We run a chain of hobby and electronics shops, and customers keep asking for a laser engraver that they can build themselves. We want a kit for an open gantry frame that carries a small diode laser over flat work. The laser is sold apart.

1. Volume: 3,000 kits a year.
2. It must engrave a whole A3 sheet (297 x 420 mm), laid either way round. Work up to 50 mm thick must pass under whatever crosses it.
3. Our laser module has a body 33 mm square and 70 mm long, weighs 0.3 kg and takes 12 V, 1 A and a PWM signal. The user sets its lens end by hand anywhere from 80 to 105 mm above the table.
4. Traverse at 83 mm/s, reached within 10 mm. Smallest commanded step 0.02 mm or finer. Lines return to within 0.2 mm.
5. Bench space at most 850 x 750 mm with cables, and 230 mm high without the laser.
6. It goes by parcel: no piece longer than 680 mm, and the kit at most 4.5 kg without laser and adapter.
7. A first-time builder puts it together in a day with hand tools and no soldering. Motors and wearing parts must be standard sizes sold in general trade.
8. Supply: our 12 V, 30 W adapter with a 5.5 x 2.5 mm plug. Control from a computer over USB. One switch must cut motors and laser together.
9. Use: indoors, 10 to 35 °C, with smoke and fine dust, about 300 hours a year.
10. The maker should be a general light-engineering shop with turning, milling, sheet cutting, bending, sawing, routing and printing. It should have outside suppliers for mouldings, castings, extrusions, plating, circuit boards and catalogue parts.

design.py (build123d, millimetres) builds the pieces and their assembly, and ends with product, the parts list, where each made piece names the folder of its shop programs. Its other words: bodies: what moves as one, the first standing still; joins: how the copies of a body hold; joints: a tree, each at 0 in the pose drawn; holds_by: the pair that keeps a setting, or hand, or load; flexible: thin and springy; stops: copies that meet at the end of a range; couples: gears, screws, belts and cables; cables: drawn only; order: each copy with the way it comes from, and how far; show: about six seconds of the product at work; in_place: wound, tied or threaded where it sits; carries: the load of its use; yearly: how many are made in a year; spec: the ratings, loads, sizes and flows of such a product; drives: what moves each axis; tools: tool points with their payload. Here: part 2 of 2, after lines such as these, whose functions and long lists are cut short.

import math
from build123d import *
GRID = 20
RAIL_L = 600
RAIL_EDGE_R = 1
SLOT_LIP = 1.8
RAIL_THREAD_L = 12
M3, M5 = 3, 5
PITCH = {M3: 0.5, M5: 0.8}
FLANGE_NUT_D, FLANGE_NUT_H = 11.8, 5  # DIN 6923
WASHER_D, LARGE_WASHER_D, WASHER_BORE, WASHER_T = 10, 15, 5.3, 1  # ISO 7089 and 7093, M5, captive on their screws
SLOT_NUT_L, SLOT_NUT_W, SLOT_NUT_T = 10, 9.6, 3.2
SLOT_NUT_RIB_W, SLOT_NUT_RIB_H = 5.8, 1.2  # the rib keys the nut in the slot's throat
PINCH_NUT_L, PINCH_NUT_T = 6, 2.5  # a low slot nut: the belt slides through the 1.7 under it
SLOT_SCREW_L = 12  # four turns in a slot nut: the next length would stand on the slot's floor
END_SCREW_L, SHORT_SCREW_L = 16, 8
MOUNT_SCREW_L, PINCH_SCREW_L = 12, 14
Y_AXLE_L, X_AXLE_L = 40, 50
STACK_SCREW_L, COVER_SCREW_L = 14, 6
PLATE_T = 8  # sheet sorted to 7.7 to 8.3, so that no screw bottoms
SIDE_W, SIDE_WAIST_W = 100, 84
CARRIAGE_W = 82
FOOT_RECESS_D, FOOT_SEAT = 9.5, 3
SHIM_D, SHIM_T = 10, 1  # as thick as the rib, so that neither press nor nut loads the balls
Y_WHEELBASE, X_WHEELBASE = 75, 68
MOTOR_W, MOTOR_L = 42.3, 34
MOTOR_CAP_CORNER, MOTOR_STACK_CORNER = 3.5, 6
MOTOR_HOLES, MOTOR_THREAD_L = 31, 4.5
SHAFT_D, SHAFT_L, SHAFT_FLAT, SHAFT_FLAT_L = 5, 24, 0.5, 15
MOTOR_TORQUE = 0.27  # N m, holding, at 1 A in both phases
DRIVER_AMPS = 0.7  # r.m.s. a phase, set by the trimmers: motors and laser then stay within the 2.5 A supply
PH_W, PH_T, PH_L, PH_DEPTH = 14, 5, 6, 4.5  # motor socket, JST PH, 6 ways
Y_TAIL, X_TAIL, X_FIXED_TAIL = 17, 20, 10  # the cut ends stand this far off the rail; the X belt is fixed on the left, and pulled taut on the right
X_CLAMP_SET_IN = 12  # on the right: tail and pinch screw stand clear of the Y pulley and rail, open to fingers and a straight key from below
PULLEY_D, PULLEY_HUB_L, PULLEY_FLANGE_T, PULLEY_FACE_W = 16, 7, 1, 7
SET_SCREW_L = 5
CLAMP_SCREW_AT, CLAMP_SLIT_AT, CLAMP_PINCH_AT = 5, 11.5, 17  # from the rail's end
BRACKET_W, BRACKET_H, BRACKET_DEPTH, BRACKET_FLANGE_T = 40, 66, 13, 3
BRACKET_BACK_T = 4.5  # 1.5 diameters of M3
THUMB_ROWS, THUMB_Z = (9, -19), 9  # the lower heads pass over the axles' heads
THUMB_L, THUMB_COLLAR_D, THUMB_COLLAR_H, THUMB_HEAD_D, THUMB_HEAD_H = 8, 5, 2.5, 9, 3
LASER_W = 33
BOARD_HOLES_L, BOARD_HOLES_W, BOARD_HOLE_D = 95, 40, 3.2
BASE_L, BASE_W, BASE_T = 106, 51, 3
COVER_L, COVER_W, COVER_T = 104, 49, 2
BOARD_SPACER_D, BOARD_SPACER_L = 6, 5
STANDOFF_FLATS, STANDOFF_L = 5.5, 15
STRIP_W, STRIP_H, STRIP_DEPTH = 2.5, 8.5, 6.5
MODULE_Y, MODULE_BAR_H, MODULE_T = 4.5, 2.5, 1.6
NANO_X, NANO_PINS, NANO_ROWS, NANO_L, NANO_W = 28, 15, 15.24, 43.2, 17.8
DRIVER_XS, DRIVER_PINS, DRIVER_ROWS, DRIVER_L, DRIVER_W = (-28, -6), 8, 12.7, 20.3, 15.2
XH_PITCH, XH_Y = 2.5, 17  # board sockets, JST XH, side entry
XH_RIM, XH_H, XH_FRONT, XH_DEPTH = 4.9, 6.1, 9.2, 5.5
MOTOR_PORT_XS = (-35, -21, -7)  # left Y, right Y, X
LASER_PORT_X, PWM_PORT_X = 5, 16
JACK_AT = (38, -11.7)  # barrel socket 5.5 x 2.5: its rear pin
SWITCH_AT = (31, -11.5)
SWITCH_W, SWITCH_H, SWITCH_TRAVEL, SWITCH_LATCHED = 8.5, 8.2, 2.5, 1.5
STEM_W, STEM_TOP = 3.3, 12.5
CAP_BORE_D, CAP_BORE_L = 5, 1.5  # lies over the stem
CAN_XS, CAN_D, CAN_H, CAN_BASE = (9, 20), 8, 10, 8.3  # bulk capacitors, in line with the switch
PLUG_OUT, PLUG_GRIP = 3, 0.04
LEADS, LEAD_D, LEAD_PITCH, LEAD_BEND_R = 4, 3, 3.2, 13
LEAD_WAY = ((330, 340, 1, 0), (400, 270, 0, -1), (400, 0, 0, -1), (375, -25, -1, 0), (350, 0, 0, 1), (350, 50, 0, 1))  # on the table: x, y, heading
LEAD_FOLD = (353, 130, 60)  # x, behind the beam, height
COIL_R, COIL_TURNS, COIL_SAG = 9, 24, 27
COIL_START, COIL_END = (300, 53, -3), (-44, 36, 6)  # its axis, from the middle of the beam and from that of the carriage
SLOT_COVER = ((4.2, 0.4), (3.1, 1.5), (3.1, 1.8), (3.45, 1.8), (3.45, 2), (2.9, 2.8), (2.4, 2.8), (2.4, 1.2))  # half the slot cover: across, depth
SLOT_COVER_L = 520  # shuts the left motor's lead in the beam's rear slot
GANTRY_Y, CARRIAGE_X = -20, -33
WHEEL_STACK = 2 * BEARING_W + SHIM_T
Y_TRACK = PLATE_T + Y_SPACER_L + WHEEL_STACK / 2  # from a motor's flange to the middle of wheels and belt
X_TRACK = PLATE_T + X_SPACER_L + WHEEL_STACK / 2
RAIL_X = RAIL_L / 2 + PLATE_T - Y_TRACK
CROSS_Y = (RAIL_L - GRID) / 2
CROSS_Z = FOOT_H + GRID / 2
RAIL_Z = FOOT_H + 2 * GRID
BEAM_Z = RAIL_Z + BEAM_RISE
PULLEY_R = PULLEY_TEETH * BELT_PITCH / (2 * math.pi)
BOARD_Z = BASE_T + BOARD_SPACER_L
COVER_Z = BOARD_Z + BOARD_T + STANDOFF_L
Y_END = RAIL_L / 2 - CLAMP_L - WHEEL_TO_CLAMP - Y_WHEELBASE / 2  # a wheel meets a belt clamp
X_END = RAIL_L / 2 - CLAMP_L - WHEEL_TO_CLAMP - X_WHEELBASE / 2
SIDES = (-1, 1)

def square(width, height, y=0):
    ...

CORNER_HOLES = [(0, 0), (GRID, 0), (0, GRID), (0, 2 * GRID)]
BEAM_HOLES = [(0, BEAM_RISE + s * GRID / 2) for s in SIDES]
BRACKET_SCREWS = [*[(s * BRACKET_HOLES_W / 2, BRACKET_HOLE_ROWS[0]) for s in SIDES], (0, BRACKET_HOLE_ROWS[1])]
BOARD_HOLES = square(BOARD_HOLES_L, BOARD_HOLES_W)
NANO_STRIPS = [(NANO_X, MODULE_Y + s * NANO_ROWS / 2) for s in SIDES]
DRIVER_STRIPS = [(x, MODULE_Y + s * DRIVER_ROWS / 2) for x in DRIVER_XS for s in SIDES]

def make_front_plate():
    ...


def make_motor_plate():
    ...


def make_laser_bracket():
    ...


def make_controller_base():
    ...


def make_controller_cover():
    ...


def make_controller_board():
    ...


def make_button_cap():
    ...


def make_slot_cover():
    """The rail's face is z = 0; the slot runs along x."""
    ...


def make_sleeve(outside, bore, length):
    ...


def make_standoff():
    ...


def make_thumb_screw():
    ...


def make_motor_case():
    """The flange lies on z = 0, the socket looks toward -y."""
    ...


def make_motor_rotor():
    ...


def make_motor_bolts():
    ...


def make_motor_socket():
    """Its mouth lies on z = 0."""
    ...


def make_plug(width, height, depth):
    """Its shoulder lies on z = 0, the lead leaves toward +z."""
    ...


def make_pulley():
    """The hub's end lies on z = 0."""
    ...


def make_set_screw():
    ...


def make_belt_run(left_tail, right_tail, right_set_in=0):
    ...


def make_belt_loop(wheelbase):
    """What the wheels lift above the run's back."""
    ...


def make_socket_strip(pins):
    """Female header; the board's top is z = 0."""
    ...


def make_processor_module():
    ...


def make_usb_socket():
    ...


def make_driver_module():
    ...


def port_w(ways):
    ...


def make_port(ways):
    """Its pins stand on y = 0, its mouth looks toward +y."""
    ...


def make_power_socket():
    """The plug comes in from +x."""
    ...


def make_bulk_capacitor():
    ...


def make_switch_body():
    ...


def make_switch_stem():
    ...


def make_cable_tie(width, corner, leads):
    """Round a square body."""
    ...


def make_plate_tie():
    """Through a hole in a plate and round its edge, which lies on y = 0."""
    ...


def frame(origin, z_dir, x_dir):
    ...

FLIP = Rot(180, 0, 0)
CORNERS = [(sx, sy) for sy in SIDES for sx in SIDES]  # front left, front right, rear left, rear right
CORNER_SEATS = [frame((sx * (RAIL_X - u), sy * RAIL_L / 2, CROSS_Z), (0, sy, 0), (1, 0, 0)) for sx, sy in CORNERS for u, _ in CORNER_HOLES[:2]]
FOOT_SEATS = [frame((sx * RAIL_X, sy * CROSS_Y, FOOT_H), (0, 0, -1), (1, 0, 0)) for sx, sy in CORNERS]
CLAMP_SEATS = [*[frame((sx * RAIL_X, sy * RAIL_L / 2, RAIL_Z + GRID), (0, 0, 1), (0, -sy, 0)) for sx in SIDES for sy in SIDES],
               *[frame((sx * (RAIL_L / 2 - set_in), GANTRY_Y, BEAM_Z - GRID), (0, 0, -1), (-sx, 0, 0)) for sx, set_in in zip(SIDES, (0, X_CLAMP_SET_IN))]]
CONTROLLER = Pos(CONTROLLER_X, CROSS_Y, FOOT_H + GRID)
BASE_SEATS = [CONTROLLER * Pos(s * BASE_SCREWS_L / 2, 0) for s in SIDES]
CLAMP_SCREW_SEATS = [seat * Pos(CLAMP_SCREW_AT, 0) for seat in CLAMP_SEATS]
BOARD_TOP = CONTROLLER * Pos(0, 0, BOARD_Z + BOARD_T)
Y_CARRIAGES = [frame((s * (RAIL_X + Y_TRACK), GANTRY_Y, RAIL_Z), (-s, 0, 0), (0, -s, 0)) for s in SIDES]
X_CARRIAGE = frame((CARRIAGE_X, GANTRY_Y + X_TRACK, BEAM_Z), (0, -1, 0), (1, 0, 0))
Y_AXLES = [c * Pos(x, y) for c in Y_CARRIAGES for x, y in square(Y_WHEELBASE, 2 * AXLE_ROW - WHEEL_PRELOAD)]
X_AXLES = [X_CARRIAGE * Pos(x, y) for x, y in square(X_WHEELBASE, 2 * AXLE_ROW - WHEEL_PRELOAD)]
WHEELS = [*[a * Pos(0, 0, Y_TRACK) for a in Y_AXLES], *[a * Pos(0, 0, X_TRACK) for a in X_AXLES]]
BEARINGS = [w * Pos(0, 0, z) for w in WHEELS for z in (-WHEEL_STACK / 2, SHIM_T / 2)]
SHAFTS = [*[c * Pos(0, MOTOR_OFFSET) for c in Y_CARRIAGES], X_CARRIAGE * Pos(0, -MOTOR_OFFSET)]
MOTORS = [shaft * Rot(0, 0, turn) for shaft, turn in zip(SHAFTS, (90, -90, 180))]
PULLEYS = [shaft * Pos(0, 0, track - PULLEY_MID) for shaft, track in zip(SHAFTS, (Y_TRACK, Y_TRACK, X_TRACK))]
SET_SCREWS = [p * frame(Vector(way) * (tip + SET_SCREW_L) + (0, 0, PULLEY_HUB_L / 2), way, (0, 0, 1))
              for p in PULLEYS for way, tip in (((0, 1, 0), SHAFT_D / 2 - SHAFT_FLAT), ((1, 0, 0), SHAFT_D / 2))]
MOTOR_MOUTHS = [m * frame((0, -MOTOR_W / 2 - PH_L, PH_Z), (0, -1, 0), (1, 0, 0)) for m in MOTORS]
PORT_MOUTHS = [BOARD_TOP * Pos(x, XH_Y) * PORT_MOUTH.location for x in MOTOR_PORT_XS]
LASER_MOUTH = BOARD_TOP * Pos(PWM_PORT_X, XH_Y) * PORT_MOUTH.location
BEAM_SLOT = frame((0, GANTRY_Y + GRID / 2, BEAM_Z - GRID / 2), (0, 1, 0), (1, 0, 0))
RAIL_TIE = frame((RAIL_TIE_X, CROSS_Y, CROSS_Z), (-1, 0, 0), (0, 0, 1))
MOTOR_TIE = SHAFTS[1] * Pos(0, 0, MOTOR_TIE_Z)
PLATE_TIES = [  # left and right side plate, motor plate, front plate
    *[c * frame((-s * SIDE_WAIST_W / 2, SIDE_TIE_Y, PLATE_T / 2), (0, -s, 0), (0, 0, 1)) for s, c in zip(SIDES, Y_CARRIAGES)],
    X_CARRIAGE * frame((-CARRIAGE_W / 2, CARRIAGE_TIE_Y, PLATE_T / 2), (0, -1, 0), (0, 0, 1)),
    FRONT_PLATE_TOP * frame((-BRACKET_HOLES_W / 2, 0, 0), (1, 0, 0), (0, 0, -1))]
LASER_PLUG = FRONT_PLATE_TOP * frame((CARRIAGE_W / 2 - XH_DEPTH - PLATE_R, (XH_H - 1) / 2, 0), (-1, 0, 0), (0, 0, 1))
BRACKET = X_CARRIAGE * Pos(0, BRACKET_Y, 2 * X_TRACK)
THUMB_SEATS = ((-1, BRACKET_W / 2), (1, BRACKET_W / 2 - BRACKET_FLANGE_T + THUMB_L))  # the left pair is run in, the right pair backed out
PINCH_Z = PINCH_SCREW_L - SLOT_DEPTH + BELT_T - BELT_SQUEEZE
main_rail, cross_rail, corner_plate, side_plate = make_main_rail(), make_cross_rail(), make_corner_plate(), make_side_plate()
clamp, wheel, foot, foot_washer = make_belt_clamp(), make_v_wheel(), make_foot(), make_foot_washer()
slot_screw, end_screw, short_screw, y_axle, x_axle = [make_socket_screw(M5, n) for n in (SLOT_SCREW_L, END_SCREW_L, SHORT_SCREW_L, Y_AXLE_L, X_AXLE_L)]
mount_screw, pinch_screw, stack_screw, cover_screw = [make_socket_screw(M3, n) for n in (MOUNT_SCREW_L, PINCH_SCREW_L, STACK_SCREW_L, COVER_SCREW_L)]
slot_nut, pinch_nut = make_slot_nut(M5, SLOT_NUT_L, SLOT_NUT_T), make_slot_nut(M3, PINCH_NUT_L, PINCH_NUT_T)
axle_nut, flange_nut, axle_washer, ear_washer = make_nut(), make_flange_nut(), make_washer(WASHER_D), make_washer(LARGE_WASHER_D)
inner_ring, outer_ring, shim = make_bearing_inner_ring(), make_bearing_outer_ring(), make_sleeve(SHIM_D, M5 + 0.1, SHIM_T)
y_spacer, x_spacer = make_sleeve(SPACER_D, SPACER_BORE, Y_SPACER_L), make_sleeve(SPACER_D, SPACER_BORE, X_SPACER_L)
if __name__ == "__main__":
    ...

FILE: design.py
    motor_case, rotor, motor_bolts, motor_socket = make_motor_case(), make_motor_rotor(), make_motor_bolts(), make_motor_socket()
    pulley, set_screw, thumb_screw = make_pulley(), make_set_screw(), make_thumb_screw()
    board_spacer, standoff = make_sleeve(BOARD_SPACER_D, BOARD_HOLE_D, BOARD_SPACER_L), make_standoff()
    long_strip, short_strip, driver, motor_port = make_socket_strip(NANO_PINS), make_socket_strip(DRIVER_PINS), make_driver_module(), make_port(4)
    motor_plug, board_plug, bulk_capacitor = make_plug(PH_W, PH_T, PH_DEPTH), make_plug(port_w(4), XH_H, XH_DEPTH), make_bulk_capacitor()
    y_belt, y_loop = make_belt_run(Y_TAIL, Y_TAIL), make_belt_loop(Y_WHEELBASE)
    plate_tie, laser_plug = make_plate_tie(), make_plug(port_w(3), XH_H, XH_DEPTH)

    assembly = Compound(children=[
        *[frame((0, s * CROSS_Y, CROSS_Z), (1, 0, 0), (0, 1, 0)) * cross_rail for s in SIDES],  # Cross rail
        *[frame((s * RAIL_X, 0, RAIL_Z), (0, -1, 0), (1, 0, 0)) * main_rail for s in SIDES],  # Main rail
        frame((0, GANTRY_Y, BEAM_Z), (1, 0, 0), (0, 1, 0)) * main_rail,  # Main rail-3
        *[frame((sx * RAIL_X, sy * (RAIL_L + PLATE_T) / 2, CROSS_Z), (0, sx, 0), (-sx, 0, 0)) * corner_plate for sx, sy in CORNERS],  # Corner plate
        *[seat * Pos(0, 0, -SLOT_LIP) * slot_nut for seat in CORNER_SEATS + FOOT_SEATS + CLAMP_SCREW_SEATS + BASE_SEATS],  # Slot nut
        *[seat * Pos(0, 0, PLATE_T) * slot_screw for seat in CORNER_SEATS + CLAMP_SCREW_SEATS],  # Slot screw
        *[frame((sx * RAIL_X, sy * (RAIL_L / 2 + PLATE_T), CROSS_Z + v), (0, sy, 0), (1, 0, 0)) * end_screw for sx, sy in CORNERS for _, v in CORNER_HOLES[2:]],  # Rail end screw
        *[c * Pos(x, y) * FLIP * end_screw for c in Y_CARRIAGES for x, y in BEAM_HOLES],  # Rail end screw
        *[Pos(sx * RAIL_X, sy * CROSS_Y) * foot for sx, sy in CORNERS],  # Foot
        *[Pos(sx * RAIL_X, sy * CROSS_Y) * foot_washer for sx, sy in CORNERS],  # Foot washer
        *[seat * Pos(0, 0, FOOT_SEAT) * short_screw for seat in FOOT_SEATS],  # Short screw
        *[seat * Pos(0, 0, BASE_T + WASHER_T) * short_screw for seat in BASE_SEATS],  # Short screw
        *[seat * Pos(0, 0, BASE_T) * ear_washer for seat in BASE_SEATS],  # Ear washer

        Y_CARRIAGES[0] * Pos(0, 0, PLATE_T) * Rot(0, 180, 0) * side_plate,  # Side plate-1
        Y_CARRIAGES[1] * side_plate,  # Side plate-2
        *[a * FLIP * Pos(0, 0, WASHER_T) * y_axle for a in Y_AXLES],  # Y axle
        *[a * FLIP * axle_washer for a in Y_AXLES],  # Axle washer
        *[a * Pos(0, 0, PLATE_T) * y_spacer for a in Y_AXLES],  # Y spacer
        *[a * Pos(0, 0, Y_TRACK + WHEEL_STACK / 2) * axle_nut for a in Y_AXLES],  # Axle nut
        X_CARRIAGE * make_motor_plate(),  # Motor plate-1
        X_CARRIAGE * Pos(0, 0, 2 * X_TRACK - PLATE_T) * make_front_plate(),  # Front plate-1
        *[a * Pos(0, 0, 2 * X_TRACK + WASHER_T) * x_axle for a in X_AXLES],  # X axle
        *[a * Pos(0, 0, 2 * X_TRACK) * axle_washer for a in X_AXLES],  # Axle washer
        *[a * Pos(0, 0, z) * x_spacer for z in (PLATE_T, X_TRACK + WHEEL_STACK / 2) for a in X_AXLES],  # X spacer
        *[a * FLIP * flange_nut for a in X_AXLES],  # Flange nut
        *[w * wheel for w in WHEELS],  # V wheel
        *[b * inner_ring for b in BEARINGS],  # Bearing inner ring
        *[b * outer_ring for b in BEARINGS],  # Bearing outer ring
        *[w * Pos(0, 0, -SHIM_T / 2) * shim for w in WHEELS],  # Bearing shim
        BRACKET * make_laser_bracket(),  # Laser bracket-1
        *[BRACKET * Pos(x, y, -PLATE_T) * FLIP * mount_screw for x, y in BRACKET_SCREWS],  # Bracket screw
        *[BRACKET * frame((s * x, y, THUMB_Z), (s, 0, 0), (0, 1, 0)) * thumb_screw for s, x in THUMB_SEATS for y in THUMB_ROWS],  # Thumb screw

        *[m * motor_case for m in MOTORS],  # Motor case
        *[m * motor_bolts for m in MOTORS],  # Motor bolts
        *[m * motor_socket for m in MOTOR_MOUTHS],  # Motor socket
        *[s * rotor for s in SHAFTS],  # Motor rotor
        *[s * Pos(x, y, PLATE_T) * mount_screw for s in SHAFTS for x, y in square(MOTOR_HOLES, MOTOR_HOLES)],  # Motor screw
        *[p * pulley for p in PULLEYS],  # Pulley
        *[p * set_screw for p in SET_SCREWS],  # Set screw
        *[frame((s * RAIL_X, 0, RAIL_Z + GRID), (1, 0, 0), (0, 1, 0)) * y_belt for s in SIDES],  # Y belt
        *[c * Pos(0, GRID, Y_TRACK) * y_loop for c in Y_CARRIAGES],  # Y belt loop
        frame((0, GANTRY_Y, BEAM_Z - GRID), (0, 1, 0), (1, 0, 0)) * make_belt_run(X_FIXED_TAIL, X_TAIL, X_CLAMP_SET_IN),  # X belt-1
        X_CARRIAGE * Pos(0, -GRID, X_TRACK) * FLIP * make_belt_loop(X_WHEELBASE),  # X belt loop-1
        *[seat * clamp for seat in CLAMP_SEATS],  # Belt clamp
        *[seat * Pos(CLAMP_PINCH_AT, 0, PINCH_Z) * pinch_screw for seat in CLAMP_SEATS],  # Pinch screw
        *[seat * Pos(CLAMP_PINCH_AT, 0, -SLOT_LIP) * pinch_nut for seat in CLAMP_SEATS],  # Pinch nut

        CONTROLLER * make_controller_base(),  # Controller base-1
        CONTROLLER * Pos(0, 0, BOARD_Z) * make_controller_board(),  # Controller board-1
        CONTROLLER * Pos(0, 0, COVER_Z) * make_controller_cover(),  # Controller cover-1
        *[CONTROLLER * Pos(x, y) * FLIP * stack_screw for x, y in BOARD_HOLES],  # Stack screw
        *[CONTROLLER * Pos(x, y, BASE_T) * board_spacer for x, y in BOARD_HOLES],  # Board spacer
        *[BOARD_TOP * Pos(x, y) * standoff for x, y in BOARD_HOLES],  # Standoff
        *[CONTROLLER * Pos(x, y, COVER_Z + COVER_T) * cover_screw for x, y in BOARD_HOLES],  # Cover screw
        *[BOARD_TOP * Pos(x, y) * long_strip for x, y in NANO_STRIPS],  # Processor strip
        *[BOARD_TOP * Pos(x, y) * short_strip for x, y in DRIVER_STRIPS],  # Driver strip
        BOARD_TOP * Pos(NANO_X, MODULE_Y, STRIP_H) * make_processor_module(),  # Processor module-1
        BOARD_TOP * Pos(NANO_X, MODULE_Y, STRIP_H) * make_usb_socket(),  # USB socket-1
        *[BOARD_TOP * Pos(x, MODULE_Y, STRIP_H) * driver for x in DRIVER_XS],  # Driver module
        *[BOARD_TOP * Pos(x, XH_Y) * motor_port for x in MOTOR_PORT_XS],  # Motor port
        BOARD_TOP * Pos(LASER_PORT_X, XH_Y) * make_port(2),  # Laser port-1
        BOARD_TOP * Pos(PWM_PORT_X, XH_Y) * make_port(3),  # Laser PWM port-1
        BOARD_TOP * Pos(*JACK_AT) * make_power_socket(),  # Power socket-1
        *[BOARD_TOP * Pos(x, SWITCH_AT[1]) * bulk_capacitor for x in CAN_XS],  # Bulk capacitor
        BOARD_TOP * Pos(*SWITCH_AT) * make_switch_body(),  # Power switch-1
        BOARD_TOP * Pos(*SWITCH_AT) * make_switch_stem(),  # Switch stem-1
        BOARD_TOP * Pos(*SWITCH_AT, STEM_TOP - CAP_BORE_L) * make_button_cap(),  # Button cap-1
        *[m * motor_plug for m in MOTOR_MOUTHS],  # Motor plug
        *[m * board_plug for m in PORT_MOUTHS],  # Board plug
        *[m * laser_plug for m in (LASER_MOUTH, LASER_PLUG)],  # Laser plug
        RAIL_TIE * make_cable_tie(GRID, RAIL_EDGE_R / 2, LEADS),  # Rail tie-1
        MOTOR_TIE * make_cable_tie(MOTOR_W, MOTOR_STACK_CORNER, 2),  # Motor tie-1
        *[t * plate_tie for t in PLATE_TIES],  # Plate tie
        BEAM_SLOT * make_slot_cover(),  # Slot cover-1
    ])


# ================================================================ the product


def copies(name, *numbers):
    return [f"{name}-{n}" for n in numbers]


def run(first, count):
    return range(first, first + count)


def point(place, x=0, y=0, z=0):
    return [round(v, 3) for v in (place * Pos(x, y, z)).position]


def way(place, sign=1):
    return [round(sign * v, 6) for v in place.z_axis.direction]


def made(folder, material, finish):
    return {"folder": folder, "material": material, "finish": finish}


def bought(name, material, finish, grams, *threads):
    return {"bought": name, "material": material, "finish": finish, "grams": grams, **({"threads": list(threads)} if threads else {})}


def screw(d, length):
    return {"bought": f"ISO4762 M{d}x{length}", "finish": "nickel"}


def thread(d, start, end, male=False):
    return {"male": male, "d": d, "pitch": PITCH[d], "from": list(start), "to": list(end)}


def put(names, toward, travel):
    return {"put": names, "from": list(toward), "travel": travel}


def wheel_parts(n):
    return [f"V wheel-{n}", f"Bearing shim-{n}", *[c for ring in ("inner", "outer") for c in copies(f"Bearing {ring} ring", 2 * n - 1, 2 * n)]]


def washer_group(name, screw, washer, tip):
    """A screw with its captive washer."""
    return {"group": name, "steps": [{"put": [screw]}, put([washer], tip, X_AXLE_L)]}


def motor_steps(n):
    """Motor n goes on its plate, and the pulley on its shaft."""
    shaft = SHAFTS[n - 1]
    return [
        put([f"Motor {part}-{n}" for part in ("case", "bolts", "socket", "rotor")], way(shaft, -1), 30),
        put(copies("Motor screw", *run(4 * n - 3, 4)), way(shaft), 15),
        put([f"Pulley-{n}"], way(shaft), 20),
        *[put([f"Set screw-{k}"], way(SET_SCREWS[k - 1]), 8) for k in (2 * n - 1, 2 * n)],
    ]


def belt_steps(belt, first):
    """The belt is threaded with its ends in the open, and the clamps come down over its tails. One end is pinched,
    the other tail is pulled to about 15 N, and then its pinch screw is run down."""
    ends, out = run(first, 2), way(CLAMP_SEATS[first - 1])
    from_end = {n: [-v for v in CLAMP_SEATS[n - 1].x_axis.direction] for n in ends}
    return [
        *[put([f"Pinch nut-{n}"], from_end[n], 35) for n in ends],
        {"put": [belt, belt.replace("-", " loop-")], "in_place": "threaded"},
        *[put([f"Slot nut-{12 + n}"], from_end[n], 25) for n in ends],
        put(copies("Belt clamp", *ends), out, 25),
        put(copies("Slot screw", *[8 + n for n in ends]), out, 15),
        put(copies("Pinch screw", *ends), out, 20),
    ]


def side_groups(n, name):
    """A Y carriage, and its rail with the belt."""
    inward, axles = way(Y_CARRIAGES[n - 1]), run(4 * n - 3, 4)
    return [
        {"group": f"{name} carriage", "steps": [
            {"put": [f"Side plate-{n}"]}, *motor_steps(n),
            *[put([f"@axle {k}"], way(Y_CARRIAGES[n - 1], -1), Y_AXLE_L) for k in axles],
            put(copies("Y spacer", *axles), inward, 30),
            *[put(wheel_parts(k), inward, 25) for k in axles],
            put(copies("Axle nut", *axles), inward, 10)]},
        {"group": f"{name} side", "steps": [
            {"put": [f"Main rail-{n}"]}, put([f"@{name} carriage"], (0, -1, 0), RAIL_L / 2 + SIDE_W), *belt_steps(f"Y belt-{n}", 2 * n - 1)]},
    ]


def end_group(n, name):
    """A cross rail with its slot nuts, corner plates and feet."""
    outward, corners = (0, SIDES[n - 1], 0), run(2 * n - 1, 2)
    return {"group": name, "steps": [
        {"put": [f"Cross rail-{n}"]},
        *[put([f"Slot nut-{k}"], (s, 0, 0), RAIL_L / 2) for k, s in zip((19, 20), SIDES) if n == 2],
        *[put([f"Slot nut-{k}"], (s, 0, 0), 45) for c, s in zip(corners, SIDES) for k in (2 * c, 2 * c - 1, 8 + c)],
        put(copies("Corner plate", *corners), outward, 15),
        put(copies("Slot screw", *run(4 * n - 3, 4)), outward, 15),
        *[put([f"Foot-{c}", f"Foot washer-{c}"], (0, 0, -1), 15) for c in corners],
        put(copies("Short screw", *corners), (0, 0, -1), 20)]}


def wheel_joint(n):
    return {"name": f"wheel {n}", "type": "hinge", "on": "gantry" if n <= 8 else "carriage", "moves": f"wheel {n}", "at": point(WHEELS[n - 1]), "axis": way(WHEELS[n - 1])}


def on_gantry(x, y, z, heading):
    """A point of a lead, from the middle of the beam."""
    return ["gantry", [x, GANTRY_Y + y, BEAM_Z + z], list(heading)]


def on_carriage(x, y, z, heading):
    """A point of a lead, from the middle of the carriage."""
    return ["carriage", [CARRIAGE_X + x, GANTRY_Y + y, BEAM_Z + z], list(heading)]


def through_tie(n, aside, heading):
    return ["gantry" if n <= 2 else "carriage", point(PLATE_TIES[n - 1], aside, LEAD_D / 2), list(heading)]


def into_plug(on, mouth):
    return [on, point(mouth, z=PLUG_OUT), way(mouth, -1)]


def lead(n, further):
    """Lead n: out of its board plug, through the rail's tie, along the table outside the frame, and up through the fold that gives Y its travel."""
    x, y, z = point([*PORT_MOUTHS, LASER_MOUTH][n - 1], z=PLUG_OUT)
    aside, r = ((LEADS + 1) / 2 - n) * LEAD_PITCH, LEAD_BEND_R
    return {"d": LEAD_D, "finish": "black rubber", "through": [
        ["frame", [x, y, z], [0, 1, 0]],
        ["frame", [x + r, y + r + (LEADS - n) * LEAD_PITCH, z - r / 2], [1, 0, -1]],
        *[["frame", point(RAIL_TIE, -aside, (GRID + LEAD_D) / 2, along), [1, 0, 0]] for along in (r, -r)],
        *[["frame", [u + dv * aside, v - du * aside, LEAD_D / 2], [du, dv, 0]] for u, v, du, dv in LEAD_WAY],
        ["gantry", [LEAD_FOLD[0] + aside, GANTRY_Y + LEAD_FOLD[1], LEAD_FOLD[2]], [0, 0, 1]],
        *further]}


def over_motor(side):
    """A Y lead, through the tie on the right motor."""
    aside, r, top = side * LEAD_PITCH / 2, LEAD_BEND_R, (MOTOR_W + LEAD_D) / 2
    return [["gantry", point(MOTOR_TIE, -2 * r, top, -aside - 2 * r), [0, -1, 0]], ["gantry", point(MOTOR_TIE, aside, top), [-1, 0, 0]],
            ["gantry", point(MOTOR_TIE, -r, top, r + aside), [0, 1, 0]]]


def coil(aside):
    """The coiled cord by quarter turns, from the front of its first turn to the bottom of its last."""
    start, quarters = Vector(COIL_START) + (aside, GANTRY_Y, BEAM_Z), 4 * COIL_TURNS - 1
    span, sag = Vector(COIL_END) + (CARRIAGE_X, 0, 0) - COIL_START, Vector(0, 0, -4 * COIL_SAG)
    points = []
    for k in range(quarters + 1):
        share = k / quarters
        spoke, ahead = [Vector(0, -COIL_R, 0).rotate(Axis.X, -90 * turn) for turn in (k, k + 1)]
        place = start + (span + sag * (1 - share)) * share + spoke
        heading = (span + sag * (1 - 2 * share)) / quarters + ahead * math.pi / 2
        points.append(["gantry" if share < 0.5 else "carriage", point(Pos(place)), point(Pos(heading))])
    return points


def to_carriage(side):
    """The X or the laser lead: up through the right plate's tie, round the coil, and up through the motor plate's tie."""
    aside = side * LEAD_PITCH / 2
    return [on_gantry(312 + aside, 72, -42, (-1, -2, 1)), through_tie(2, -aside, (0, 0, 1)), *coil(aside), through_tie(3, -aside, (0, 0, 1))]


PLATE_X, WAIST_Y, IN_SLOT = (RAIL_L + PLATE_T) / 2, (SIDE_WAIST_W + LEAD_D) / 2, GRID / 2 - SLOT_COVER[-2][1] - LEAD_D / 2
LEFT_LEAD = [  # round the right plate's waist, along the beam's lower rear slot under its cover, and down through the left plate's tie
    *over_motor(1), on_gantry(PLATE_X + 11, WAIST_Y - 10, -28, (0, 1, 0)), on_gantry(PLATE_X, WAIST_Y + 1, -28, (-1, 0, 0)), on_gantry(PLATE_X - 17, 24, -14, (0, -2, 1)),
    *[on_gantry(s * (SLOT_COVER_L / 2 + 10), IN_SLOT, -GRID / 2, (-1, 0, 0)) for s in (1, -1)],
    on_gantry(22 - PLATE_X, 20, -8, (0, 4, 1)), on_gantry(12 - PLATE_X, 42, -4, (-4, 1, 0)), through_tie(1, 0, (0, 0, -1)),
    on_gantry(-PLATE_X - 20, 50, -40, (-2, 0, -1)), into_plug("gantry", MOTOR_MOUTHS[0])]
RIGHT_LEAD = [*over_motor(-1), on_gantry(PLATE_X + 30, 48, -37, (1, 0, -2)), into_plug("gantry", MOTOR_MOUTHS[1])]
X_LEAD = [*to_carriage(1), on_carriage(-43, 35, 28, (0, 1, 0)), on_carriage(-22, 51, 26, (4, 0, -1)), into_plug("carriage", MOTOR_MOUTHS[2])]
LASER_LEAD = [  # over the wheels and through the front plate's tie; its plug waits on that plate's edge until a laser is fitted
    *to_carriage(-1), on_carriage(-42.5, 15.9, 31, (0, 0, 1)), on_carriage(-42, 0, 45, (0, -1, 0)), through_tie(4, 0, (1, 0, 0)), into_plug("carriage", LASER_PLUG)]
WHEEL = "double-V wheel 24 x 10.2 for V-slot rail, acetal, with two bearings 625 and shim fitted"
STEPPER = "NEMA 17 stepper motor, 42 x 34, D shaft 5, 0.27 N m, 1 A a phase, with PH socket"
BELT = "timing belt GT2, 6 wide, open, cut to length"
FOOT = "rubber foot 23 x 15 with steel washer, screw hole M5"
NANO = "Arduino Nano processor module, ATmega328P, 7 to 12 V, with USB mini-B, ICSP header not fitted"
SWITCH = "PCB latching push switch 8.5 x 8.5, self-locking, 50 V 0.5 A"
ROTORS = ("left Y rotor", "right Y rotor", "X rotor")
BELTS = ("Y belt-1", "Y belt-2", "X belt-1")
BELT_PULL = 1000 * MOTOR_TORQUE * DRIVER_AMPS / PULLEY_R  # N, one motor holding; about half is left at full speed
DEGREES_A_MM = math.degrees(1 / PULLEY_R)
TRAVERSE = 83  # mm a second
FOUR = run(1, 4)
SOLDERED = [*copies("Bulk capacitor", 1, 2), *copies("Processor strip", 1, 2), *copies("Driver strip", *FOUR), *copies("Motor port", 1, 2, 3), "Laser port-1", "Laser PWM port-1", "Power socket-1"]
TOOL_POINT = point(BRACKET, y=-BRACKET_H / 2, z=BRACKET_BACK_T + LASER_W / 2)

product = {
    "name": "Open-frame diode laser engraver",
    "yearly": 3000,
    "pieces": {
        "Main rail": {**made("main_rail", "aluminium 6063-T6", "aluminium"), "threads": [
            thread(M5, (0, y * GRID / 2, z * RAIL_L / 2), (0, y * GRID / 2, z * (RAIL_L / 2 - RAIL_THREAD_L))) for y in SIDES for z in SIDES]},
        "Cross rail": made("cross_rail", "aluminium 6063-T6", "aluminium"),
        "Corner plate": made("corner_plate", "acrylic", "clear"),
        "Side plate": made("side_plate", "acrylic", "clear"),
        "Front plate": made("front_plate", "acrylic", "clear"),
        "Motor plate": made("motor_plate", "acrylic", "clear"),
        "Belt clamp": made("belt_clamp", "acrylic", "clear"),
        "Laser bracket": made("laser_bracket", "aluminium 6063-T6", "#1f7fb4 anodised aluminium"),
        "Controller base": made("controller_base", "acrylic", "clear"),
        "Controller cover": made("controller_cover", "acrylic", "clear"),
        "Controller board": made("controller_board", "FR4", "black plastic"),
        "Button cap": made("button_cap", "aluminium 6061-T6", "aluminium"),
        "Slot screw": screw(M5, SLOT_SCREW_L),
        "Rail end screw": screw(M5, END_SCREW_L),
        "Short screw": screw(M5, SHORT_SCREW_L),
        "Y axle": screw(M5, Y_AXLE_L),
        "X axle": screw(M5, X_AXLE_L),
        "Motor screw": screw(M3, MOUNT_SCREW_L),
        "Bracket screw": screw(M3, MOUNT_SCREW_L),
        "Pinch screw": screw(M3, PINCH_SCREW_L),
        "Stack screw": screw(M3, STACK_SCREW_L),
        "Cover screw": screw(M3, COVER_SCREW_L),
        "Set screw": {"bought": f"ISO4026 M3x{SET_SCREW_L}", "finish": "blackened steel"},
        "Axle nut": {"bought": "ISO4032 M5", "finish": "nickel"},
        "Axle washer": {"bought": "ISO7089 M5", "finish": "nickel"},
        "Ear washer": bought("large or penny washer ISO7093 M5, 15 x 1, zinc steel", "mild steel", "zinc steel", 1.2),
        "Pinch nut": bought("sliding T-slot nut for profile 20, slot 6, M3, low, steel", "mild steel", "zinc steel", 1.2, thread(M3, (0, 0, SLOT_NUT_RIB_H), (0, 0, -PINCH_NUT_T))),
        "Flange nut": bought("flange nut M5, smooth, class 8, zinc plated, DIN 6923", "steel, class 8", "zinc steel", 2.1, thread(M5, (0, 0, 0), (0, 0, FLANGE_NUT_H))),
        "Slot nut": bought("sliding T-slot nut for profile 20, slot 6, M5, steel", "mild steel", "zinc steel", 2.1, thread(M5, (0, 0, SLOT_NUT_RIB_H), (0, 0, -SLOT_NUT_T))),
        "Thumb screw": bought("knurled thumb screw M3 x 8, with collar, head 9", "brass", "#c9bd9c nickel", 2.3, thread(M3, (0, 0, 0), (0, 0, -THUMB_L), male=True)),
        "Foot": bought(FOOT, "rubber", "black rubber", 5.5),
        "Foot washer": bought(FOOT, "zinc steel", "zinc steel", 0.7),
        "V wheel": bought(WHEEL, "acetal (POM)", "black plastic", 3),
        "Bearing inner ring": bought(WHEEL, "bearing steel 100Cr6", "steel", 1.4),
        "Bearing outer ring": bought(WHEEL, "bearing steel 100Cr6", "steel", 3.5),
        "Bearing shim": bought(WHEEL, "steel strip, cold rolled", "steel", 0.45),
        "Y spacer": bought("round spacer M5 x 10, bore 5.3, outside 10, nylon", "PA6", "black plastic", 0.64),
        "X spacer": bought("aluminium round spacer M5 x 8, plain, outside 10", "aluminium 6061", "aluminium", 1.2),
        "Motor case": bought(STEPPER, "laminated steel, die-cast aluminium caps", "black paint", 165, *[
            thread(M3, (x, y, 0), (x, y, -MOTOR_THREAD_L)) for x, y in square(MOTOR_HOLES, MOTOR_HOLES)]),
        "Motor rotor": bought(STEPPER, "stainless steel 303", "ground steel", 52),
        "Motor bolts": bought(STEPPER, "steel", "zinc steel", 1.2),
        "Motor socket": bought(STEPPER, "PA66", "white plastic", 0.4),
        "Pulley": bought("timing pulley GT2, 20 teeth, 6 mm belt, bore 5", "aluminium 6061", "aluminium", 6, *[
            thread(M3, (x * SHAFT_D / 2, y * SHAFT_D / 2, PULLEY_HUB_L / 2), (x * PULLEY_D / 2, y * PULLEY_D / 2, PULLEY_HUB_L / 2)) for x, y in ((1, 0), (0, 1))]),
        "Y belt": {**bought(BELT, "rubber", "black rubber", 5), "flexible": True},
        "X belt": {**bought(BELT, "rubber", "black rubber", 5), "flexible": True},
        "Y belt loop": {**bought(BELT, "rubber", "black rubber", 0.6), "flexible": True},
        "X belt loop": {**bought(BELT, "rubber", "black rubber", 0.6), "flexible": True},
        "Board spacer": bought("round spacer M3 x 5, bore 3.2, outside 6, nylon", "PA6", "white plastic", 0.12),
        "Standoff": bought("hexagon standoff M3 x 15, female-female, 5.5 across flats, nickel-plated brass", "brass", "nickel", 2.6,
                           thread(M3, (0, 0, 0), (0, 0, STANDOFF_L / 2)), thread(M3, (0, 0, STANDOFF_L), (0, 0, STANDOFF_L / 2))),
        "Processor strip": bought("pin header, female 1x15, 2.54 mm pitch, 8.5 mm high, 3 A", "PBT-GF30", "black plastic", 0.64),
        "Driver strip": bought("pin header, female 1x8, 2.54 mm pitch, 8.5 mm high, 3 A", "PBT-GF30", "black plastic", 0.34),
        "Processor module": bought(NANO, "FR4", "#2b2d31 plastic", 5),
        "USB socket": bought(NANO, "brass", "nickel", 1),
        "Driver module": bought("A4988 stepper driver module, 8 to 35 V, 1.5 A a phase", "FR4", "#3a3234 plastic", 1.5),
        "Motor port": bought("JST XH board socket, 4 ways, side entry, 3 A", "PA66", "white plastic", 0.5),
        "Laser port": bought("JST XH board socket, 2 ways, side entry, 3 A", "PA66", "white plastic", 0.3),
        "Laser PWM port": bought("JST XH board socket, 3 ways, side entry, 3 A", "PA66", "white plastic", 0.4),
        "Power socket": bought("power jack DC-005 for a 5.5 x 2.5 plug, 24 V 5 A", "PBT-GF30", "black plastic", 1.8),
        "Bulk capacitor": bought("electrolytic capacitor 220 uF 25 V, surface mount, 8 x 10", "aluminium 1050-H14", "aluminium", 0.7),
        "Power switch": bought(SWITCH, "PA66", "black plastic", 1),
        "Switch stem": bought(SWITCH, "acetal (POM)", "white plastic", 0.15),
        "Motor plug": bought("JST PH plug, 6 ways, 2 A, crimped on the motor lead", "PA66", "white plastic", 0.3),
        "Board plug": bought("JST XH plug, 4 ways, 3 A, crimped on the motor lead", "PA66", "white plastic", 0.4),
        "Laser plug": bought("JST XH plug, 3 ways, 3 A, crimped on the laser lead", "PA66", "white plastic", 0.3),
        "Slot cover": {**bought("slot cover strip for V-slot profile 20, slot 6, cut to length", "PP", "light grey plastic", 4), "flexible": True},
        "Plate tie": {**bought("cable tie 2.5 x 100, nylon, 80 N", "PA66", "white plastic", 0.15), "flexible": True},
        "Rail tie": {**bought("cable tie 2.5 x 160, nylon, 80 N", "PA66", "white plastic", 0.3), "flexible": True},
        "Motor tie": {**bought("cable tie 2.5 x 200, nylon, 80 N", "PA66", "black plastic", 0.5), "flexible": True},
    },
    "bodies": {
        "frame": ["Cross rail-1"],
        "gantry": [
            "Main rail-3", "X belt-1", "Motor tie-1", "Slot cover-1", *copies("Rail end screw", *run(9, 4)),
            *[c for name in ("Y axle", "Axle washer", "Y spacer", "Axle nut", "Bearing shim", "Motor screw") for c in copies(name, *run(1, 8))],
            *copies("Bearing inner ring", *run(1, 16)),
            *[c for name in ("Side plate", "Motor case", "Motor bolts", "Motor socket", "Motor plug", "Plate tie", "Y belt loop") for c in copies(name, 1, 2)],
            *[c for name in ("Belt clamp", "Pinch screw", "Pinch nut") for c in copies(name, 5, 6)],
            *copies("Slot screw", 13, 14), *copies("Slot nut", 17, 18)],
        "carriage": [
            "Motor plate-1", "Front plate-1", "Laser bracket-1", "Motor case-3", "Motor bolts-3", "Motor socket-3", "Motor plug-3", "Laser plug-2", "X belt loop-1",
            *copies("Plate tie", 3, 4),
            *[c for name in ("X axle", "Flange nut", "Thumb screw") for c in copies(name, *FOUR)], *copies("Bracket screw", 1, 2, 3),
            *copies("X spacer", *run(1, 8)), *copies("Bearing inner ring", *run(17, 8)),
            *[c for name in ("Axle washer", "Bearing shim", "Motor screw") for c in copies(name, *run(9, 4))]],
        **{name: [f"Motor rotor-{n}", f"Pulley-{n}", *copies("Set screw", 2 * n - 1, 2 * n)] for n, name in enumerate(ROTORS, 1)},
        **{f"wheel {n}": [f"V wheel-{n}", *copies("Bearing outer ring", 2 * n - 1, 2 * n)] for n in run(1, 12)},
        "button": ["Switch stem-1", "Button cap-1"],
    },
    "joins": [
        *[[f"Bearing outer ring-{k}", f"V wheel-{(k + 1) // 2}", "press"] for k in run(1, 24)],
        *[[part, "Controller board-1", "solder"] for part in [*SOLDERED, "Power switch-1"]],
        # Modules and plugs hold by their spring contacts, and pull out by hand
        *[["Processor module-1", f"Processor strip-{k}", "press"] for k in (1, 2)],
        *[[f"Driver module-{(k + 1) // 2}", f"Driver strip-{k}", "press"] for k in FOUR],
        *[[f"{plug}-{n}", f"{socket}-{n}", "press"] for plug, socket in (("Motor plug", "Motor socket"), ("Board plug", "Motor port")) for n in (1, 2, 3)],
        ["Laser plug-1", "Laser PWM port-1", "press"],
        ["Button cap-1", "Switch stem-1", "rests"], ["Slot cover-1", "Main rail-3", "snap"],
        ["Rail tie-1", "Cross rail-2", "tie"], ["Motor tie-1", "Motor case-2", "tie"],
        *[[f"Plate tie-{k}", plate, "tie"] for k, plate in zip(FOUR, ("Side plate-1", "Side plate-2", "Motor plate-1", "Front plate-1"))],
    ],
    "joints": [
        {"name": "Y", "type": "slide", "on": "frame", "moves": "gantry", "at": [0, GANTRY_Y, RAIL_Z], "axis": [0, 1, 0], "range": [-Y_END - GANTRY_Y, Y_END - GANTRY_Y]},
        {"name": "X", "type": "slide", "on": "gantry", "moves": "carriage", "at": [CARRIAGE_X, GANTRY_Y, BEAM_Z], "axis": [1, 0, 0], "range": [-X_END - CARRIAGE_X, X_END - X_CLAMP_SET_IN - CARRIAGE_X]},
        *[{"name": name, "type": "hinge", "on": on, "moves": name, "at": point(shaft), "axis": way(shaft)} for name, on, shaft in zip(ROTORS, ("gantry", "gantry", "carriage"), SHAFTS)],
        *[wheel_joint(n) for n in run(1, 12)],
        {"name": "power", "type": "slide", "on": "frame", "moves": "button", "at": point(BOARD_TOP, *SWITCH_AT, SWITCH_H), "axis": [0, 0, -1], "range": [0, SWITCH_TRAVEL],
         "holds_by": ["Switch stem-1", "Power switch-1"]},  # the switch's own latch and spring
    ],
    "stops": [
        {"joint": "Y", "at": -Y_END - GANTRY_Y, "between": ["V wheel-1", "Belt clamp-1"]},
        {"joint": "Y", "at": Y_END - GANTRY_Y, "between": ["V wheel-2", "Belt clamp-2"]},
        {"joint": "X", "at": -X_END - CARRIAGE_X, "between": ["V wheel-11", "Belt clamp-5"]},
        {"joint": "X", "at": X_END - X_CLAMP_SET_IN - CARRIAGE_X, "between": ["V wheel-12", "Belt clamp-6"]},
        *[{"joint": "power", "at": at, "between": ["Switch stem-1", "Power switch-1"]} for at in (0, SWITCH_TRAVEL)],
    ],
    "couples": [
        # Each belt is open and pinched to its rail at both ends, like a rack; the pulley rolls along it in the loop, 20 teeth or 40 mm a turn
        *[{"follows": rotor, "drive": axis, "ratio": sign * DEGREES_A_MM, "between": [f"Pulley-{n}", belt], "belt": belt.replace("-", " loop-")}
          for n, rotor, axis, sign, belt in zip((1, 2, 3), ROTORS, "YYX", (1, -1, -1), BELTS)],
        *[{"follows": f"wheel {n}", "drive": "YYX"[(n - 1) // 4], "between": [f"V wheel-{n}", f"Main rail-{(n + 3) // 4}"], "friction": True} for n in run(1, 12)],
    ],

    "drives": [  # With the laser, 0.5 m/s2 and friction ask about 5 N of the Y pair and 2 N of X, and the coiled cord up to 5 N more of X.
        *[{"joint": axis, "by": [f"Motor case-{n}", f"Motor rotor-{n}"], "rated": round(BELT_PULL / 2), "peak": round(BELT_PULL), "speed": TRAVERSE, "brake": False}
          for n, axis in enumerate("YYX", 1)],
    ],
    "tools": [{"on": "Laser bracket-1", "at": TOOL_POINT, "payload_kg": 0.3}],
    # Electrics
    # 12 V, 2.5 A: from the outside adapter, through a bought 1.8 m lead with a 5 A switch that lies at the front of the bench, into the power socket,
    #   then through the fuse and two MOSFETs back to back: one blocks a reversed plug,
    #   the other is the board's own switch's, which stays pressed in. Either switch stops motors and laser at once. Motors and drivers take 1.1 A, the laser 1 A, the logic 0.1 A.
    #   The path bears the adapter's own limit for good; the 3 A fuse is for a stronger adapter. A diode keeps the processor's USB supply off this rail.
    # 5 V, 50 mA: from the processor module, for the drivers' logic. 5 V, 1 A: from a step-down converter, for a pen-lift servo in place of the laser.
    # Left Y motor: driver 1, motor port 1, lead 1. Right Y motor: in series with it, one phase reversed, motor port 2, lead 2.
    # X motor: driver 2, motor port 3, lead 3. Each phase takes 1 A at its peak; leads are 4 x 0.14 mm2 (2 A), plugs 2 and 3 A, drivers 1.5 A.
    # Laser, sold apart: 12 V, ground and PWM from the PWM port, lead 4, to the plug over the bracket. The laser port is for modules without a PWM input.
    # The machine runs open loop: it has no brakes, encoders or switches at the ends, and no enclosure or interlock.
    "cables": [lead(1, LEFT_LEAD), lead(2, RIGHT_LEAD), lead(3, X_LEAD), lead(4, LASER_LEAD)],
    "order": [
        *[washer_group(f"axle {n}", axle, f"Axle washer-{n}", way(WHEELS[n - 1], 1 if n <= 8 else -1))
          for n, axle in enumerate([*copies("Y axle", *run(1, 8)), *copies("X axle", *FOUR)], 1)],
        *[washer_group(f"ear screw {n}", f"Short screw-{4 + n}", f"Ear washer-{n}", (0, 0, -1)) for n in (1, 2)],
        *side_groups(1, "left"), *side_groups(2, "right"),
        end_group(1, "front end"), end_group(2, "rear end"),
        {"group": "motor side", "steps": [{"put": ["Motor plate-1"]}, *motor_steps(3)]},
        {"group": "bracket", "steps": [{"put": ["Laser bracket-1"]}, put(copies("Thumb screw", 1, 2), (-1, 0, 0), 12), put(copies("Thumb screw", 3, 4), (1, 0, 0), 12)]},
        {"group": "X carriage", "steps": [
            {"put": ["Front plate-1"]},
            *[put([f"@axle {n}"], (0, -1, 0), X_AXLE_L) for n in run(9, 4)],
            put(["@bracket"], (0, -1, 0), 15),
            put(copies("Bracket screw", 1, 2, 3), (0, 1, 0), 15),
            put(copies("X spacer", *run(5, 4)), (0, 1, 0), 45),
            *[put(wheel_parts(n), (0, 1, 0), 40) for n in run(9, 4)],
            put(copies("X spacer", *FOUR), (0, 1, 0), 30),
            put(["@motor side"], (0, 1, 0), 40),
            put(copies("Flange nut", *FOUR), (0, 1, 0), 12)]},
        {"group": "beam", "steps": [{"put": ["Main rail-3"]}, put(["Slot cover-1"], (0, 1, 0), 10),  # over the left motor's lead
                                    put(["@X carriage"], (-1, 0, 0), RAIL_L / 2 + CARRIAGE_W), *belt_steps("X belt-1", 5)]},
        {"group": "board", "steps": [
            {"put": ["Controller board-1"]},
            *[put([part], (0, 0, 1), 15) for part in SOLDERED],
            put(["Power switch-1", "Switch stem-1"], (0, 0, 1), 15),
            put(["Processor module-1", "USB socket-1"], (0, 0, 1), 15),
            put(copies("Driver module", 1, 2), (0, 0, 1), 15)]},
        {"group": "controller", "steps": [
            {"put": ["Controller base-1"]},
            put(copies("Stack screw", *FOUR), (0, 0, -1), 18),
            put(copies("Board spacer", *FOUR), (0, 0, 1), 15),
            put(["@board"], (0, 0, 1), 15),
            put(copies("Standoff", *FOUR), (0, 0, 1), 20),
            put(["Button cap-1"], (0, 0, 1), 10),
            put(["Controller cover-1"], (0, 0, 1), 10),
            put(copies("Cover screw", *FOUR), (0, 0, 1), 10)]},
        {"put": ["@front end"]},
        put(["@left side"], (0, 1, 0), 30), put(copies("Rail end screw", 1, 2), (0, -1, 0), 20),
        put(["@right side"], (0, 1, 0), 30), put(copies("Rail end screw", 3, 4), (0, -1, 0), 20),
        put(["@rear end"], (0, 1, 0), 40), put(copies("Rail end screw", *run(5, 4)), (0, 1, 0), 20),
        put(["@beam"], (0, 0, 1), 100),
        put(copies("Rail end screw", 9, 10), (-1, 0, 0), 20), put(copies("Rail end screw", 11, 12), (1, 0, 0), 20),
        put(["@controller"], (0, 0, 1), 20), *[put([f"@ear screw {n}"], (0, 0, 1), 30) for n in (1, 2)],
        put([*copies("Board plug", 1, 2, 3), "Laser plug-1"], (0, 1, 0), 12),
        put(copies("Motor plug", 1, 2), (0, 1, 0), 12), put(["Motor plug-3", "Laser plug-2"], (0, 0, 1), 12),
        {"put": ["Rail tie-1", "Motor tie-1", *copies("Plate tie", *FOUR)], "in_place": "tied"},
    ],
    "show": [
        *[{"move": {"power": at}, "seconds": 0.1} for at in (SWITCH_TRAVEL, SWITCH_LATCHED)],
        {"move": {"Y": -180, "X": -115}, "seconds": 0.7},
        {"move": {"X": 185}, "seconds": 0.8},
        {"move": {"Y": 220}, "seconds": 1},
        {"move": {"X": -115}, "seconds": 0.8},
        *[{"move": {"Y": 160 - 40 * line, "X": (120, -50)[line % 2]}, "seconds": 0.5} for line in range(4)],
        {"move": {"Y": 0, "X": 0}, "seconds": 0.5},
        *[{"move": {"power": at}, "seconds": 0.1} for at in (SWITCH_TRAVEL, 0)],
    ],
    "carries": [{"on": ["Laser bracket-1"], "newtons": 3}],
    "spec": {
        "grams": 3480,
        "volts": 12, "watts": 30,
        "mates": [["Side plate-1", "NEMA 17"], ["Side plate-2", "NEMA 17"], ["Motor plate-1", "NEMA 17"]]},
}
